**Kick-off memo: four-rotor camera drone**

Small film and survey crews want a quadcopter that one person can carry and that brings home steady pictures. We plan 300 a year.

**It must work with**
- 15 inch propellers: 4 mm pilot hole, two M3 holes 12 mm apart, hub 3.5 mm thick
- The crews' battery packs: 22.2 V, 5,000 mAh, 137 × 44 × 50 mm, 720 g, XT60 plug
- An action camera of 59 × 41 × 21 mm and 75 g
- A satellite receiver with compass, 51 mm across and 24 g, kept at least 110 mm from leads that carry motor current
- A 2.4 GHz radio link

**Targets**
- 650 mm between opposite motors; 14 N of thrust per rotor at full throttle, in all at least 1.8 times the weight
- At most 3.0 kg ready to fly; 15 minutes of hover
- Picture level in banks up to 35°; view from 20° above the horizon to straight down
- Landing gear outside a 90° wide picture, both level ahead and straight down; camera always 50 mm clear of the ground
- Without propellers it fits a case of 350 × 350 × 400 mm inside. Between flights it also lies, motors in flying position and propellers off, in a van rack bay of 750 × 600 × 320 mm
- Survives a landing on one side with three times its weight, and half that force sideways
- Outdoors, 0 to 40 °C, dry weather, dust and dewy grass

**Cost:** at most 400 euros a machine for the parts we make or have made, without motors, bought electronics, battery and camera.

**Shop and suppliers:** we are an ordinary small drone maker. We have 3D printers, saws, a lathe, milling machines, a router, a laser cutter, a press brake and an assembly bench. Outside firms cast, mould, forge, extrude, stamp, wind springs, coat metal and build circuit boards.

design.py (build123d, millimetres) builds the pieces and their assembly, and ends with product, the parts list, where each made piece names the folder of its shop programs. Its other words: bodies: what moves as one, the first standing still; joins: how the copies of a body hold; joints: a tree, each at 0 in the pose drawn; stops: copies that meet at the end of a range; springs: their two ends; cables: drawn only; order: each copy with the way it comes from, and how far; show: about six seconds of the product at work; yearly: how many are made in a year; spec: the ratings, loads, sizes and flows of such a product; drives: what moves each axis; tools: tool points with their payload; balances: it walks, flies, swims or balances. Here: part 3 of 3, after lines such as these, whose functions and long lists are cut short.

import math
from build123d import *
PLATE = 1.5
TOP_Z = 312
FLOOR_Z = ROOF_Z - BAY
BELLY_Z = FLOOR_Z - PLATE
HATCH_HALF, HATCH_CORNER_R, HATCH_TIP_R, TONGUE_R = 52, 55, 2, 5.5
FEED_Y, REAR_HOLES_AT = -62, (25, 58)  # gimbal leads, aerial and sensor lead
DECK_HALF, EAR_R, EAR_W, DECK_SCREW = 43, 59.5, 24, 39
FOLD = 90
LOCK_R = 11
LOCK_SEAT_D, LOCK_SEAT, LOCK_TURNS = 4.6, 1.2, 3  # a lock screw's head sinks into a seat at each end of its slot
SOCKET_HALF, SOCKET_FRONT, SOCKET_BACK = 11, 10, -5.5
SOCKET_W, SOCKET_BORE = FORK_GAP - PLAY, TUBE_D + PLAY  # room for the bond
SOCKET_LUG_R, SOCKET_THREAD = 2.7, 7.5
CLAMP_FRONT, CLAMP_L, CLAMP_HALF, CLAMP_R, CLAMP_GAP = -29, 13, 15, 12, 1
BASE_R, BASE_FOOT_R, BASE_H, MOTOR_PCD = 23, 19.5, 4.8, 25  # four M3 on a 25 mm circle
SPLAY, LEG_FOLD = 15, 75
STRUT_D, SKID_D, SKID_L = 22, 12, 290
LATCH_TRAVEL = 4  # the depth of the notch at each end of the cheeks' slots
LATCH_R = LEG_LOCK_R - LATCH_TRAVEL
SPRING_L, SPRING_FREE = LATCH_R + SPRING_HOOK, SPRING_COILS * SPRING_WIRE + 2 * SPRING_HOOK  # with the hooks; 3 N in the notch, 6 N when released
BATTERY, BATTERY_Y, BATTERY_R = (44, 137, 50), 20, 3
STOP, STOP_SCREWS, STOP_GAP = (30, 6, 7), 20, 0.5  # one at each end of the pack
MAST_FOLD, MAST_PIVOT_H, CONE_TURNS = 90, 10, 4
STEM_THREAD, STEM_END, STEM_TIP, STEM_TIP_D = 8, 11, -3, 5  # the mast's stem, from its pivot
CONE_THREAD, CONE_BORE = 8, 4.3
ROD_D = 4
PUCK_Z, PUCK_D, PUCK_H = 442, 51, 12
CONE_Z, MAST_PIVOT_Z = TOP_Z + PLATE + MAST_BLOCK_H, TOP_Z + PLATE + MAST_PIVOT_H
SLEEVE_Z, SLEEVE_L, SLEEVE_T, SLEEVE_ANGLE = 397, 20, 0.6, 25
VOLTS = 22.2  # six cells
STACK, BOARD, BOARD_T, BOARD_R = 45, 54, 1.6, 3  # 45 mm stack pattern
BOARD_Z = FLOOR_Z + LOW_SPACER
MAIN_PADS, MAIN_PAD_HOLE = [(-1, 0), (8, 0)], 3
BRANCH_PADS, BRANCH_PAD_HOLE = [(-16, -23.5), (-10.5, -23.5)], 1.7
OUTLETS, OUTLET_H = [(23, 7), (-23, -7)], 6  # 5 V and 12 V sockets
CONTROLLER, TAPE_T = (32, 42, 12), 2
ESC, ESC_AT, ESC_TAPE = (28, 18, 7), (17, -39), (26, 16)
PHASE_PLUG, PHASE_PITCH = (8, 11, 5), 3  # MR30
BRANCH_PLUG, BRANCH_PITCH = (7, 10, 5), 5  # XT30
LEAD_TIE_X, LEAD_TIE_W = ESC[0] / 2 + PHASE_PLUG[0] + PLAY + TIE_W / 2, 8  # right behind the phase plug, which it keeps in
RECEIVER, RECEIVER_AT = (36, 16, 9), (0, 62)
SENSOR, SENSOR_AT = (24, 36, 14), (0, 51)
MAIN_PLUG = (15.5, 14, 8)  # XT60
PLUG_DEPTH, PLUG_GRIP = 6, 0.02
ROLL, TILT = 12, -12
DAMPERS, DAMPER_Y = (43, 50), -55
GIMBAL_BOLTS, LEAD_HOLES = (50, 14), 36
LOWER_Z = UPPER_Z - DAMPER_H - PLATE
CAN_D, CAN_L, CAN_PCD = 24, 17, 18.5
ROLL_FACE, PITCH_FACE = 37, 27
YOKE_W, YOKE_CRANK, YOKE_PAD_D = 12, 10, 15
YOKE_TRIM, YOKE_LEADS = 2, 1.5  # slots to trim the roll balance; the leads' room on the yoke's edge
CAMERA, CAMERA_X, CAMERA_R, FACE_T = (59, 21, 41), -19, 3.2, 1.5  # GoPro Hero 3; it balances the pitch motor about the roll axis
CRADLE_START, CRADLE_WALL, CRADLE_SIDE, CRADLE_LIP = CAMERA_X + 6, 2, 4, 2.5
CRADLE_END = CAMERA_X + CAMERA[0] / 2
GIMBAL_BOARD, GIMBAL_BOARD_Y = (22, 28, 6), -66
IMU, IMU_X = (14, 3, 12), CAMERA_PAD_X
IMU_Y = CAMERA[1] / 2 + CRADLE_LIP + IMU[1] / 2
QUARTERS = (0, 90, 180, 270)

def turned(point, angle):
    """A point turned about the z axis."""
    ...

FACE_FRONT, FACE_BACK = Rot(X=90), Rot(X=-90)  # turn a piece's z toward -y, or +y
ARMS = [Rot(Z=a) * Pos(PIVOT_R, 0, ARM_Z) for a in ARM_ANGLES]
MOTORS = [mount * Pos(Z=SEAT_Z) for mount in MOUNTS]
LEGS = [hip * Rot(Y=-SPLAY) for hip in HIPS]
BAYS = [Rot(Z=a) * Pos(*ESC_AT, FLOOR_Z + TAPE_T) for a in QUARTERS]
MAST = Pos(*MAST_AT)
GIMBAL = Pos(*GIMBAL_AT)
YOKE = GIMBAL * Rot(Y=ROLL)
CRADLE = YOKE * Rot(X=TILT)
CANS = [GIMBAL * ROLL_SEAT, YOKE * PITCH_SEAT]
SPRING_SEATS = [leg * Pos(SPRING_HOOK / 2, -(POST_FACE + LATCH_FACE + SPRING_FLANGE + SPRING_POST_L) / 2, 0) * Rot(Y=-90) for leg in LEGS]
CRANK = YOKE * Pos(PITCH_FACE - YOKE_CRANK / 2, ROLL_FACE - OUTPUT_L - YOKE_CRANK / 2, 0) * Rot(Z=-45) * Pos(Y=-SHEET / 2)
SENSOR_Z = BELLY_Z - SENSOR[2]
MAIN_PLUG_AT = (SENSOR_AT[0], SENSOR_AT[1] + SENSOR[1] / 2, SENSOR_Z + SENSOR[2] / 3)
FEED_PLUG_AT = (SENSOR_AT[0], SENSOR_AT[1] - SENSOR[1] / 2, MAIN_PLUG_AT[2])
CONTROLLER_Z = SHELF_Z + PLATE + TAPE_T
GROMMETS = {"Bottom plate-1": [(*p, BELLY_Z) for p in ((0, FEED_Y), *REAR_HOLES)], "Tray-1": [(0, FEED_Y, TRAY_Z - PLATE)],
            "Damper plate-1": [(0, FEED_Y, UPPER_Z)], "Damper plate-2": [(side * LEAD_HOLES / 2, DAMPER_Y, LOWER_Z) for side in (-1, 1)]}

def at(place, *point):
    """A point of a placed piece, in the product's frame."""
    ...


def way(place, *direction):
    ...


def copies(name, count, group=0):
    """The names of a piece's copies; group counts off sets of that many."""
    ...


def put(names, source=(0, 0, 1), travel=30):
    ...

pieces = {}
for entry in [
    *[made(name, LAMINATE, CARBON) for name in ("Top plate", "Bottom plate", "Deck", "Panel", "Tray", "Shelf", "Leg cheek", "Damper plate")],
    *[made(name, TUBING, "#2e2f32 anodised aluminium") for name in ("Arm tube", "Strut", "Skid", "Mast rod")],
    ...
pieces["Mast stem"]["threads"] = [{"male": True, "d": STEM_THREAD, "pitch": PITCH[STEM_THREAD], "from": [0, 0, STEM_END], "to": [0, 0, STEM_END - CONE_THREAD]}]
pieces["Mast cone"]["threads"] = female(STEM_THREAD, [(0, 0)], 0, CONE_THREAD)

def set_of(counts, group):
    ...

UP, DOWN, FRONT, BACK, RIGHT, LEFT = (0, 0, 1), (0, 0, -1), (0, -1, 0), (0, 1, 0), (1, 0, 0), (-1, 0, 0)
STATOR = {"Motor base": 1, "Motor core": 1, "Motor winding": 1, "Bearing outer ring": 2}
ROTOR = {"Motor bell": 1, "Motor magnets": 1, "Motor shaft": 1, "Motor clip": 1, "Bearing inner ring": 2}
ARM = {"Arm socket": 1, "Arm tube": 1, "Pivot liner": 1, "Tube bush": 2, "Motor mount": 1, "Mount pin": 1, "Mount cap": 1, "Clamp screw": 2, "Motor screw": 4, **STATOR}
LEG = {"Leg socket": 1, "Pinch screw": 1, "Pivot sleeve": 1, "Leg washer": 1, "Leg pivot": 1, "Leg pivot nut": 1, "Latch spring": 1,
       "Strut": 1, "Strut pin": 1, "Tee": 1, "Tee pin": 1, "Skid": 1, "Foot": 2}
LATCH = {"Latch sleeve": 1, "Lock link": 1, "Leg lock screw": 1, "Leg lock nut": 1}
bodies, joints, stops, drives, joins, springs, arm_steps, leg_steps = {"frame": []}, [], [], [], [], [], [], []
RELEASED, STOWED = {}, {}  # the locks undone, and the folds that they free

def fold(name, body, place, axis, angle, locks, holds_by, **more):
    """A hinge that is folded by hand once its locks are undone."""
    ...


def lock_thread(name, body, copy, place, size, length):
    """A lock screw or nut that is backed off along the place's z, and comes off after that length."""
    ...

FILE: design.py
for k, arm in enumerate(ARMS):
    n = k + 1
    bodies[f"arm {n}"] = set_of(ARM, k)
    bodies[f"rotor {n}"] = set_of({**ROTOR, "Propeller washer": 1, "Propeller spacer": 2, "Propeller screw": 2}, k)
    lock_screws, bushes, locks = copies("Arm lock screw", 2, k), copies("Tube bush", 2, k), [f"arm lock {n}{side}" for side in "ab"]
    fold(f"arm fold {n}", f"arm {n}", arm, BACK, FOLD, dict.fromkeys(locks, 360 * LOCK_TURNS), [lock_screws[0], f"Arm root-{n}"])
    for lock, lock_screw, side in zip(locks, lock_screws, (FACE_FRONT, FACE_BACK)):
        lock_thread(lock, f"arm {n}", lock_screw, arm * Pos(Z=-LOCK_R) * side * Pos(Z=SOCKET_W / 2), 2.5, SOCKET_THREAD)
    joints.append({"name": f"rotor {n}", "type": "hinge", "on": f"arm {n}", "moves": f"rotor {n}", "at": at(MOTORS[k], 0, 0, 0), "axis": list(UP)})
    stops += [{"joint": f"arm fold {n}", "at": 0, "between": [f"Arm socket-{n}", f"Arm root-{n}"]},
              {"joint": f"arm fold {n}", "at": FOLD, "between": [lock_screws[0], f"Arm root-{n}"]}]
    drives.append({"joint": f"rotor {n}", "by": [f"Motor core-{n}", f"Motor magnets-{n}"], "rated": 0.25, "peak": 0.35, "speed": 39000})
    joins += [[f"Arm tube-{n}", f"Arm socket-{n}", "glue"], [f"Pivot liner-{n}", f"Arm socket-{n}", "glue"],  # the liner goes in while the tube's bond is wet
              [f"Motor mount-{n}", f"Arm tube-{n}", "clamp"], [f"Mount cap-{n}", f"Arm tube-{n}", "clamp"], [f"Mount pin-{n}", f"Motor mount-{n}", "press"],
              [f"ESC tape-{n}", "Bottom plate-1", "glue"], [f"Speed controller-{n}", f"ESC tape-{n}", "glue"], [f"Lead tie-{n}", "Bottom plate-1", "tie"],
              *[[f"{plug}-{n}", f"Speed controller-{n}", "press"] for plug in ("Phase plug", "Branch plug")],  # held by their sprung contacts, and pulled by hand
              [f"Press nut-{n}", "Top plate-1", "press"], [f"Gimbal nut-{n}", "Damper plate-1", "press"], [f"Guard pin-{n}", f"Damper-{n}", "press"],
              [f"Damper-{n}", "Damper plate-1", "snap"], [f"Damper-{n}", "Damper plate-2", "snap"],  # rubber lips pulled through the holes
              *[[bush, f"Arm tube-{n}", "glue"] for bush in bushes]]
    left, right = way(arm, 0, -1, 0), way(arm, 0, 1, 0)
    arm_steps += [
        {"group": f"arm {n}", "steps": [
            {"put": [f"Arm tube-{n}"]}, put(f"Arm socket-{n}", way(arm, -1, 0, 0)), put(f"Pivot liner-{n}", left),
            put(bushes[0], way(arm, *LEFT)), put(bushes[1], way(arm, *RIGHT)),
            put(f"Motor mount-{n}", DOWN), put(f"Mount pin-{n}", DOWN), put(f"Mount cap-{n}"), put(copies("Clamp screw", 2, k)),
            put(set_of({**STATOR, **ROTOR}, k)), put(copies("Motor screw", 4, k), DOWN),
            put(f"Propeller washer-{n}"), put(copies("Propeller spacer", 2, k)), put(copies("Propeller screw", 2, k))]},
        put(f"@arm {n}", way(arm, 1, 0, -0.4)), put([f"Arm pivot-{n}", lock_screws[0]], left, 40), put([f"Arm pivot nut-{n}", lock_screws[1]], right),
    ]

for k, (leg, spring_seat) in enumerate(zip(LEGS, SPRING_SEATS)):
    n = k + 1
    cheeks, feet, cheek_screws, posts = copies("Leg cheek", 2, k), copies("Foot", 2, k), copies("Cheek screw", 4, k), copies("Spring post", 2, k)
    bodies[f"leg {n}"], bodies[f"latch {n}"] = set_of(LEG, k) + posts[:1], set_of(LATCH, k) + posts[1:]
    fold(f"leg fold {n}", f"leg {n}", leg, FRONT, LEG_FOLD, {f"leg latch {n}": LATCH_TRAVEL}, [f"Latch sleeve-{n}", cheeks[0]], lifted=True)
    joints.append({"name": f"leg latch {n}", "type": "slide", "on": f"leg {n}", "moves": f"latch {n}", "at": at(leg, -LATCH_R, 0, 0), "axis": way(leg, *LEFT),
                   "range": [0, LATCH_TRAVEL]})
    springs.append({"copy": f"Latch spring-{n}", "from": [f"leg {n}", at(spring_seat, 0, 0, 0)], "to": [f"latch {n}", at(spring_seat, 0, 0, SPRING_L)]})
    stops += [{"joint": f"leg fold {n}", "at": end, "between": [f"Latch sleeve-{n}", cheeks[0]]} for end in (0, LEG_FOLD)]
    stops += [{"joint": f"leg latch {n}", "at": end, "between": [f"Latch sleeve-{n}", f"Leg socket-{n}"]} for end in (0, LATCH_TRAVEL)]
    joins += [[f"Leg socket-{n}", f"Strut-{n}", "clamp"], *[[f"Tee-{n}", f"{held}-{n}", "glue"] for held in ("Strut", "Skid")],
              [f"Tee pin-{n}", f"Tee-{n}", "press"], [f"Strut pin-{n}", f"Leg socket-{n}", "press"], *[[foot, f"Skid-{n}", "glue"] for foot in feet]]
    front, back, out, down = (way(leg, *d) for d in (FRONT, BACK, RIGHT, DOWN))
    leg_steps += [
        {"group": f"hip {n}", "steps": [
            {"put": [f"Leg bracket-{n}"]}, put(cheeks[0], front), put(cheek_screws[:2], front), put(cheeks[1], back), put(cheek_screws[2:], back),
            {"group": f"leg {n}", "steps": [
                {"put": [f"Tee-{n}"]}, put(f"Skid-{n}", front, SKID_L), put(f"Strut-{n}", way(leg, *UP)), put(f"Tee pin-{n}", out, 40),
                put(feet[0], front), put(feet[1], back),
                put(f"Leg socket-{n}", way(leg, *UP)), put(f"Strut pin-{n}", out, 40), put(f"Pinch screw-{n}", front)]},
            put(f"@leg {n}", down, 50), put([f"Pivot sleeve-{n}", f"Latch sleeve-{n}"], front, 40), put(posts, front), put(f"Latch spring-{n}", front),
            put([f"Leg pivot-{n}", f"Leg lock screw-{n}"], front, 50), put(f"Lock link-{n}", back), put(f"Leg washer-{n}", back),
            put([f"Leg pivot nut-{n}", f"Leg lock nut-{n}"], back)]},
        put(f"@hip {n}", DOWN), put(copies("Post stud", 2, 1 - k)), put(copies("Side post", 2, 1 - k)),
        put(f"Hip brace-{n}"), put(copies("Bracket screw", 2, 1 - k)),
    ]

bodies["mast"] = ["Mast stem-1", "Mast rod-1", "Sleeve-1", "Puck seat-1", "Satellite receiver-1"]
fold("mast fold", "mast", MAST * Pos(Z=MAST_PIVOT_Z), LEFT, MAST_FOLD, {"mast lock": 360 * CONE_TURNS}, ["Mast cone-1", "Mast base-1"])
lock_thread("mast lock", "mast", "Mast cone-1", MAST * Pos(Z=CONE_Z), STEM_THREAD, CONE_THREAD)
stops += [{"joint": "mast fold", "at": end, "between": ["Mast stem-1", "Mast base-1"]} for end in (0, MAST_FOLD)]
joins += [["Mast pin-1", "Mast base-1", "press"], ["Yoke tie-1", "Yoke-1", "tie"]]

bodies["yoke"] = ["Yoke-1", "Yoke tie-1", "Gimbal rotor-1", "Gimbal stator-2", *copies("Yoke screw", 3), *copies("Stator screw", 4, 1)]
bodies["cradle"] = ["Cradle-1", "Pitch hub-1", "Gimbal rotor-2", "Camera pad-1", "Camera-1", "Camera faceplate-1", "Lens clamp-1", "Inertial sensor-1",
                    *copies("Cradle screw", 3), *copies("Lens screw", 2)]
joints += [
    {"name": "roll", "type": "hinge", "on": "frame", "moves": "yoke", "at": at(CANS[0], 0, 0, 0), "axis": [0, 1, 0], "range": [-45 - ROLL, 45 - ROLL]},
    {"name": "pitch", "type": "hinge", "on": "yoke", "moves": "cradle", "at": at(CANS[1], 0, 0, 0), "axis": way(YOKE, 1, 0, 0), "range": [-30 - TILT, 90 - TILT]},
]
drives += [{"joint": joint, "by": [f"Gimbal stator-{n}", f"Gimbal rotor-{n}"], "rated": 0.03, "peak": 0.06, "speed": 150} for n, joint in ((1, "roll"), (2, "pitch"))]
joins += [[a + "-1", b + "-1", "glue"] for a, b in (
    ("Hook strip", "Deck"), ("Mast rod", "Mast stem"), ("Puck seat", "Mast rod"), ("Sleeve", "Mast rod"),
    ("Controller pad", "Shelf"), ("Flight controller", "Controller pad"), ("Battery pad", "Tray"), ("Camera pad", "Cradle"))]
joins += [[f"{unit}-1", seat, "glue"] for unit, seat in (  # on thin double-sided tape that peels off and is not drawn
    ("Satellite receiver", "Puck seat-1"), ("Receiver", "Bottom plate-1"), ("Inertial sensor", "Cradle-1"), ("Gimbal controller", "Damper plate-2"))]
joins += [[plug, "Current sensor-1", "press"] for plug in ("Battery plug-1", "Feed plug-1")]  # held by their sprung contacts, and pulled by hand
joins += [[strap, "Battery-1", "tie"] for strap in copies("Strap", 2)]  # drawn tight and closed by hook and loop
grommet_plates = [plate for plate, places in GROMMETS.items() for _ in places]
grommets = dict(zip(copies("Grommet", len(grommet_plates)), grommet_plates)) | {"Main grommet-1": "Bottom plate-1"}
joins += [[grommet, plate, "snap"] for grommet, plate in grommets.items()]  # rubber lips pulled through the holes


def grommets_into(plate):
    return put([grommet for grommet, seat in grommets.items() if seat == plate], UP, 5)


motor_side, open_side, lens_way = way(YOKE, 1, 0, 0), way(YOKE, -1, 0, 0), way(CRADLE, *FRONT)
# Nothing is soldered in the airframe: the distribution board gets its five plugged tails on the bench, and the feed plug drops through the main grommet.
# The motors' leads pass through the tubes before the arms are bolted in. The gimbal is finished on the bench, where its dampers are pulled through
# both plates; its yoke is slid in its slots until the camera stays level with the power off, and then it is bolted under the tray.
order = [
    {"put": ["Bottom plate-1"]}, grommets_into("Bottom plate-1"), put(copies("Arm root", 4)), put(copies("Lower root screw", 16), DOWN),
    put(copies("Board spacer", 4)), put("Distribution board-1"), put(copies("Shelf spacer", 4)), put("Shelf-1"),
    put(copies("Stack screw", 4)), put(copies("Stack nut", 4), DOWN), put("Current sensor-1", DOWN),
    put(copies("Sensor screw", 2)), put(copies("Sensor nut", 2), DOWN), put("Feed plug-1", FRONT, PLUG_DEPTH + 1),
    *arm_steps, *leg_steps,
    {"group": "tray", "steps": [
        {"put": ["Tray-1"]}, grommets_into("Tray-1"), put(copies("Tray standoff", 4)), put(copies("Tray screw", 4), DOWN), put("Battery pad-1"),
        put(copies("Battery stop", 2)), put(copies("Stop screw", 4), DOWN),
        {"group": "gimbal", "steps": [
            {"put": ["Damper plate-2"]}, grommets_into("Damper plate-2"),
            put("Hanger-1", DOWN), put(copies("Hanger screw", 2)), put(copies("Hanger nut", 2), DOWN),
            put("Gimbal controller-1"), put(copies("Damper", 4)),
            {"group": "gimbal seat", "steps": [{"put": ["Damper plate-1"]}, grommets_into("Damper plate-1"), put(copies("Gimbal nut", 4), DOWN)]},
            put("@gimbal seat"), put(copies("Guard pin", 4)), put(copies("Guard nut", 4), DOWN),
            put(["Gimbal stator-1", "Gimbal rotor-1"], BACK), put(copies("Stator screw", 4), FRONT), put("Yoke-1", FRONT), put(copies("Yoke screw", 3), FRONT, 15),
            put(["Gimbal stator-2", "Gimbal rotor-2"], motor_side), put(copies("Stator screw", 4, 1), open_side, 15),
            put("Pitch hub-1", open_side), put("Cradle-1", open_side), put(copies("Cradle screw", 3), open_side), put("Inertial sensor-1", way(CRADLE, *BACK), 8),
            put("Camera pad-1", lens_way, 5), put(["Camera-1", "Camera faceplate-1"], open_side, 40),
            put("Lens clamp-1", lens_way), put(copies("Lens screw", 2), lens_way), {"put": ["Yoke tie-1"], "in_place": "tied"},
            put(copies("Gimbal spacer", 4))]},
        put("@gimbal", DOWN), put(copies("Gimbal bolt", 4))]},
    put("@tray", DOWN), put(copies("Standoff screw", 4)),
    put(copies("ESC tape", 4)),
    *[step for n, bay in enumerate(BAYS, 1) for step in (
        put(f"Speed controller-{n}"), put(f"Phase plug-{n}", way(bay, *RIGHT), PLUG_DEPTH + 1), put(f"Branch plug-{n}", way(bay, *LEFT), PLUG_DEPTH + 1))],
    {"put": copies("Lead tie", 4), "in_place": "tied"},
    put("Controller pad-1"), put("Flight controller-1"), put("Receiver-1"), put(copies("Panel", 2)),
    {"group": "top", "steps": [{"put": ["Top plate-1"]}, put(copies("Press nut", 4), DOWN)]},
    put("@top"), put(copies("Corner screw", 8) + copies("Upper root screw", 8) + copies("Post screw", 4)),
    {"group": "deck", "steps": [
        {"put": ["Deck-1"]}, put("Hook strip-1"),
        {"group": "mast hinge", "steps": [{"put": ["Mast base-1"]}, put("Mast stem-1"), put("Mast pin-1", RIGHT)]},
        put("@mast hinge"), put(copies("Mast screw", 4)), put(copies("Mast nut", 4), DOWN)]},
    put("@deck"), put(copies("Deck screw", 4)),
    put("Mast rod-1"), put("Mast cone-1", UP, 130), put("Sleeve-1", UP, 50), put("Puck seat-1"), put("Satellite receiver-1"),
    {"put": ["Battery-1"], "path": [[0, 0, STOP[2]], [0, 150, 0]]}, {"put": copies("Strap", 2), "in_place": "threaded"}, put("Battery plug-1", BACK),
]


def lead(d, colour, *stations):
    """A cable through stations (body, place, point, direction)."""
    return {"d": d, "finish": f"{colour} rubber", "through": [[body, at(place, *point), way(place, *heading)] for body, place, point, heading in stations]}


def carried(body, place, *stations):
    return [(body, place, point, heading) for point, heading in stations]


def fixed(*stations, place=Pos()):
    return carried("frame", place, *stations)


# Rails:
#   22.2 V, 56 A peak: battery > XT60 plug (the isolator) > current sensor > XT60 feed plug > 60 A fuse on the distribution board, on 12 AWG
#   22.2 V, 14 A peak each: 20 A fuse on the board > XT30 plug, on 16 AWG > 35 A speed controller > MR30 plug > three 18 AWG phases in each arm tube > motor
#   5 V, 1 A: 3 A fuse > board converter U1 > flight controller, which feeds radio receiver, satellite receiver and current sensor
#   12 V, 2 A peak: 3 A fuse > board converter U2 > gimbal controller, which drives roll and pitch motor and feeds the inertial sensor
# Signals: flight controller > each speed controller (throttle) and gimbal controller (tilt); radio receiver, satellite receiver and current sensor > flight controller
# There are no brakes or encoders. The radio's motor-cut switch stops all four rotors through the flight controller.
# The pack has no protection board: the flight controller lands at 3.5 V a cell, and the pack is taken off to be charged and balanced.
POLES_IN_COLOUR = ((-1, "red"), (1, "black"))
PORTS_Z, PORTS_X, PORTS_Y = CONTROLLER_Z + CONTROLLER[2] / 2, CONTROLLER[0] / 2 + 2, CONTROLLER[1] / 2 + 2
BOARD_TOP, ESC_Z, ESC_BACK = BOARD_Z + BOARD_T, FLOOR_Z + TAPE_T + ESC[2] / 2, ESC_AT[0] - ESC[0] / 2
GIMBAL_TOP = LOWER_Z + PLATE + GIMBAL_BOARD[2]
GIMBAL_PORT_Z = GIMBAL_TOP - 1
cables = []
for (side, colour), (pad_x, pad_y) in zip(POLES_IN_COLOUR, MAIN_PADS):
    x, (_, plug_y, plug_z), battery_end = side * 3.6, MAIN_PLUG_AT, BATTERY_Y + BATTERY[1] / 2
    cables += [
        lead(4, colour, *fixed(((x, battery_end, plug_z - 34), BACK), ((x, battery_end + 17, plug_z - 17), UP), ((x, battery_end, plug_z), FRONT), ((x, plug_y + MAIN_PLUG[1], plug_z), FRONT))),
        lead(4, colour, *fixed(((x, FEED_PLUG_AT[1] - MAIN_PLUG[1], plug_z), FRONT), ((pad_x, pad_y, BOARD_Z), UP))),
    ]
    (x5, y5), (x12, y12) = OUTLETS
    cables += [
        lead(1.2, colour, *fixed(((x5, y5 + side, BOARD_TOP + OUTLET_H), UP), ((x5, y5 + side, PORTS_Z - 5), UP), ((PORTS_X, y5 + side, PORTS_Z), LEFT))),
        lead(1.2, colour, *fixed(((x12, y12 - side, BOARD_TOP + OUTLET_H), UP), ((x12 - 4, y12 - 12, PORTS_Z - side), (-0.3, -1, 0)), ((x12 + 4, -52, PORTS_Z - side), (1, -1, 0)),
                                 ((-side * 0.8, FEED_Y - 1, FLOOR_Z + 4), DOWN), ((-side * 0.8, FEED_Y - 1, GIMBAL_TOP), DOWN))),
    ]
for k, (bay, arm, motor) in enumerate(zip(BAYS, ARMS, MOTORS)):
    quarter, body = Rot(Z=QUARTERS[k]), f"arm {k + 1}"
    for (side, colour), (x, y) in zip(POLES_IN_COLOUR, BRANCH_PADS):
        cables.append(lead(2.3, colour, *fixed(((ESC_BACK - BRANCH_PLUG[0], ESC_AT[1] + side * BRANCH_PITCH / 2, ESC_Z), LEFT),
                                               ((x, y, BOARD_TOP + 1.2), (0.5, 1, 0)), place=quarter)))
    cables.append(lead(1.2, "white", *fixed(((ESC_BACK + 2, ESC_AT[1] + 4, ESC_Z + ESC[2] / 2), UP), ((1, ESC_AT[1] + 8, PORTS_Z - 2), (-0.6, 1, 0.4)),
                                            ((-3, -(PORTS_X if k % 2 else PORTS_Y), PORTS_Z), BACK), place=quarter)))
    for phase in (-1, 0, 1):
        y, across = 2.2 * phase, PHASE_PITCH * phase
        cables.append(lead(2, "black", *fixed(((ESC[0] / 2 + PHASE_PLUG[0], across, ESC[2] / 2), RIGHT), ((LEAD_TIE_X, across, ESC[2] / 2), RIGHT), place=bay),
                           ("frame", arm, (-21, y, 8), (1, 0.3, 0.3)),  # an arch no farther from the tube's mouth folded than open, so folding pulls on nothing
                           (body, arm, (SOCKET_BACK, y, -4.5), RIGHT), (body, arm, (SOCKET_FRONT, y, -4.5), RIGHT),
                           (body, motor, (CLAMP_FRONT - 20, y, 2.5), RIGHT), (body, motor, (-BASE_R * 3 / 4, y, 2.5), RIGHT)))
beside_rod = turned((ROD_D, 0), SLEEVE_ANGLE)
cables += [
    lead(3.4, "black", *carried("mast", MAST, ((*turned((PUCK_D / 2, 0), 110), PUCK_Z + 5), (-0.3, 1, 0.3)), ((-4, 42, PUCK_Z + 7), (0.8, 0.7, -0.1)),
                                ((12, 40, PUCK_Z + 1), (0.5, -0.8, -0.5)), ((9, 17, PUCK_Z - 11), (-0.35, -1, -0.5)),
                                ((*beside_rod, SLEEVE_Z + SLEEVE_L - 2), DOWN), ((*beside_rod, SLEEVE_Z), DOWN), ((14, 3, 360), (0.2, 0.1, -1))),
         *fixed((((DECK_HALF + HATCH_HALF) / 2 - 1, -20, TOP_Z + 4), DOWN), ((34, -15, PORTS_Z - 1), LEFT), ((PORTS_X, -14, PORTS_Z), LEFT))),
    lead(2, "grey", *fixed(((-8, RECEIVER_AT[1], FLOOR_Z + RECEIVER[2]), UP), ((-8, RECEIVER_AT[1] - 13, PORTS_Z), FRONT), ((-8, PORTS_Y, PORTS_Z), FRONT))),
    lead(1.2, "grey", *fixed(((-RECEIVER[0] / 2, REAR_HOLES_AT[1], FLOOR_Z + 6), LEFT), ((-REAR_HOLES_AT[0], REAR_HOLES_AT[1], BELLY_Z), DOWN), ((-REAR_HOLES_AT[0], REAR_HOLES_AT[1], BELLY_Z - 30), DOWN))),
    lead(1.6, "grey", *fixed(((SENSOR[0] / 2, REAR_HOLES_AT[1], SENSOR_Z + 4), RIGHT), ((*REAR_HOLES_AT, FLOOR_Z), UP), ((18, 46, PORTS_Z), (-0.5, -1, 0)), ((10.5, PORTS_Y, PORTS_Z), FRONT))),
    lead(1.2, "white", *fixed(((0, -PORTS_Y, PORTS_Z), FRONT), ((0, FEED_Y + 16, PORTS_Z), FRONT), ((0, FEED_Y + 1, FLOOR_Z + 4), DOWN), ((0, FEED_Y + 1, GIMBAL_TOP), DOWN))),
    lead(1.5, "black", *fixed(((-GIMBAL_BOARD[0] / 2, DAMPER_Y, GIMBAL_PORT_Z), LEFT), ((-LEAD_HOLES / 2, DAMPER_Y, LOWER_Z - 1), DOWN)),
         *fixed(((-19, ROLL_FACE - 2, 40), (0, 0.6, -1)), ((-22, ROLL_FACE + 8, 10), DOWN), ((-CAN_D / 2, ROLL_FACE + 8, 0), RIGHT), place=GIMBAL)),
    # The next two cross the roll axis in a slack bight and are tied to the yoke; the sensor's lead has a second bight beside the pitch hub
    lead(1.5, "#b8a030", *fixed(((GIMBAL_BOARD[0] / 2, DAMPER_Y + 1, GIMBAL_PORT_Z), RIGHT), ((LEAD_HOLES / 2, DAMPER_Y + 1, LOWER_Z - 1), DOWN)),
         *fixed(((0, ROLL_FACE - 6, 36), (-1, 0, -0.2)), place=GIMBAL), ("yoke", YOKE, (0, ROLL_FACE - 6, 9), RIGHT),
         ("yoke", CRANK, (0, 0.6, (YOKE_W + YOKE_LEADS) / 2), RIGHT), ("yoke", YOKE, (PITCH_FACE + 4, CAN_D / 2 - 1, 4.8), (0, -1, -0.4))),
    lead(1.2, "black", *fixed(((GIMBAL_BOARD[0] / 2, DAMPER_Y - 1, GIMBAL_PORT_Z), RIGHT), ((LEAD_HOLES / 2, DAMPER_Y - 1, LOWER_Z - 1), DOWN)),
         *fixed(((0, ROLL_FACE - 8, 36), (-1, 0, -0.2)), place=GIMBAL), ("yoke", YOKE, (0, ROLL_FACE - 8, 9), RIGHT),
         ("yoke", CRANK, (0, -0.7, (YOKE_W + YOKE_LEADS) / 2), RIGHT), ("yoke", YOKE, (PITCH_FACE - 3, 19, 11), (-0.3, -0.4, 1)),
         *carried("cradle", CRADLE, ((PITCH_FACE - 7, 7.5, 0), (-0.2, 0.5, -1)), ((CRADLE_END + CRADLE_SIDE, IMU_Y, -4), LEFT), ((IMU_X + IMU[0] / 2, IMU_Y, -4), LEFT))),
]

SPIN = {f"rotor {n}": 720 * (-1) ** n for n in range(1, 5)}  # neighbours turn opposite ways


def flying(stage, **moves):
    return {"move": {**{rotor: stage * turns for rotor, turns in SPIN.items()}, **moves}, "seconds": 0.9, "steady": True}


product = {
    "name": "650 mm quadcopter with camera gimbal",
    "yearly": 300,
    "pieces": pieces,
    "bodies": bodies,
    "joins": joins,
    "joints": joints,
    "stops": stops,
    "springs": springs,
    "drives": drives,
    "tools": [{"on": "Cradle-1", "at": at(CRADLE, CAMERA_X, 0, 0), "payload_kg": 0.075}],
    "balances": True,
    "cables": cables,
    "order": order,
    "show": [flying(1, roll=-ROLL, pitch=-TILT), flying(2, roll=-ROLL, pitch=90 - TILT), flying(3, roll=20, pitch=30), flying(4, roll=-40, pitch=0),
             {"move": {**RELEASED, "roll": 0}, "seconds": 0.5}, {"move": STOWED, "seconds": 1.1},
             {"move": dict.fromkeys(STOWED, 0), "seconds": 0.9}, {"move": dict.fromkeys(RELEASED, 0), "seconds": 0.4}],
    "spec": {
        "grams": 2700,  # estimate with battery and camera, without propellers
        "volts": VOLTS,
        "loads": [{"on": f"Motor mount-{k + 1}", "newtons": 14, "way": list(UP), "at": at(motor, 0, 0, 0)} for k, motor in enumerate(MOTORS)],  # full thrust
    },
}
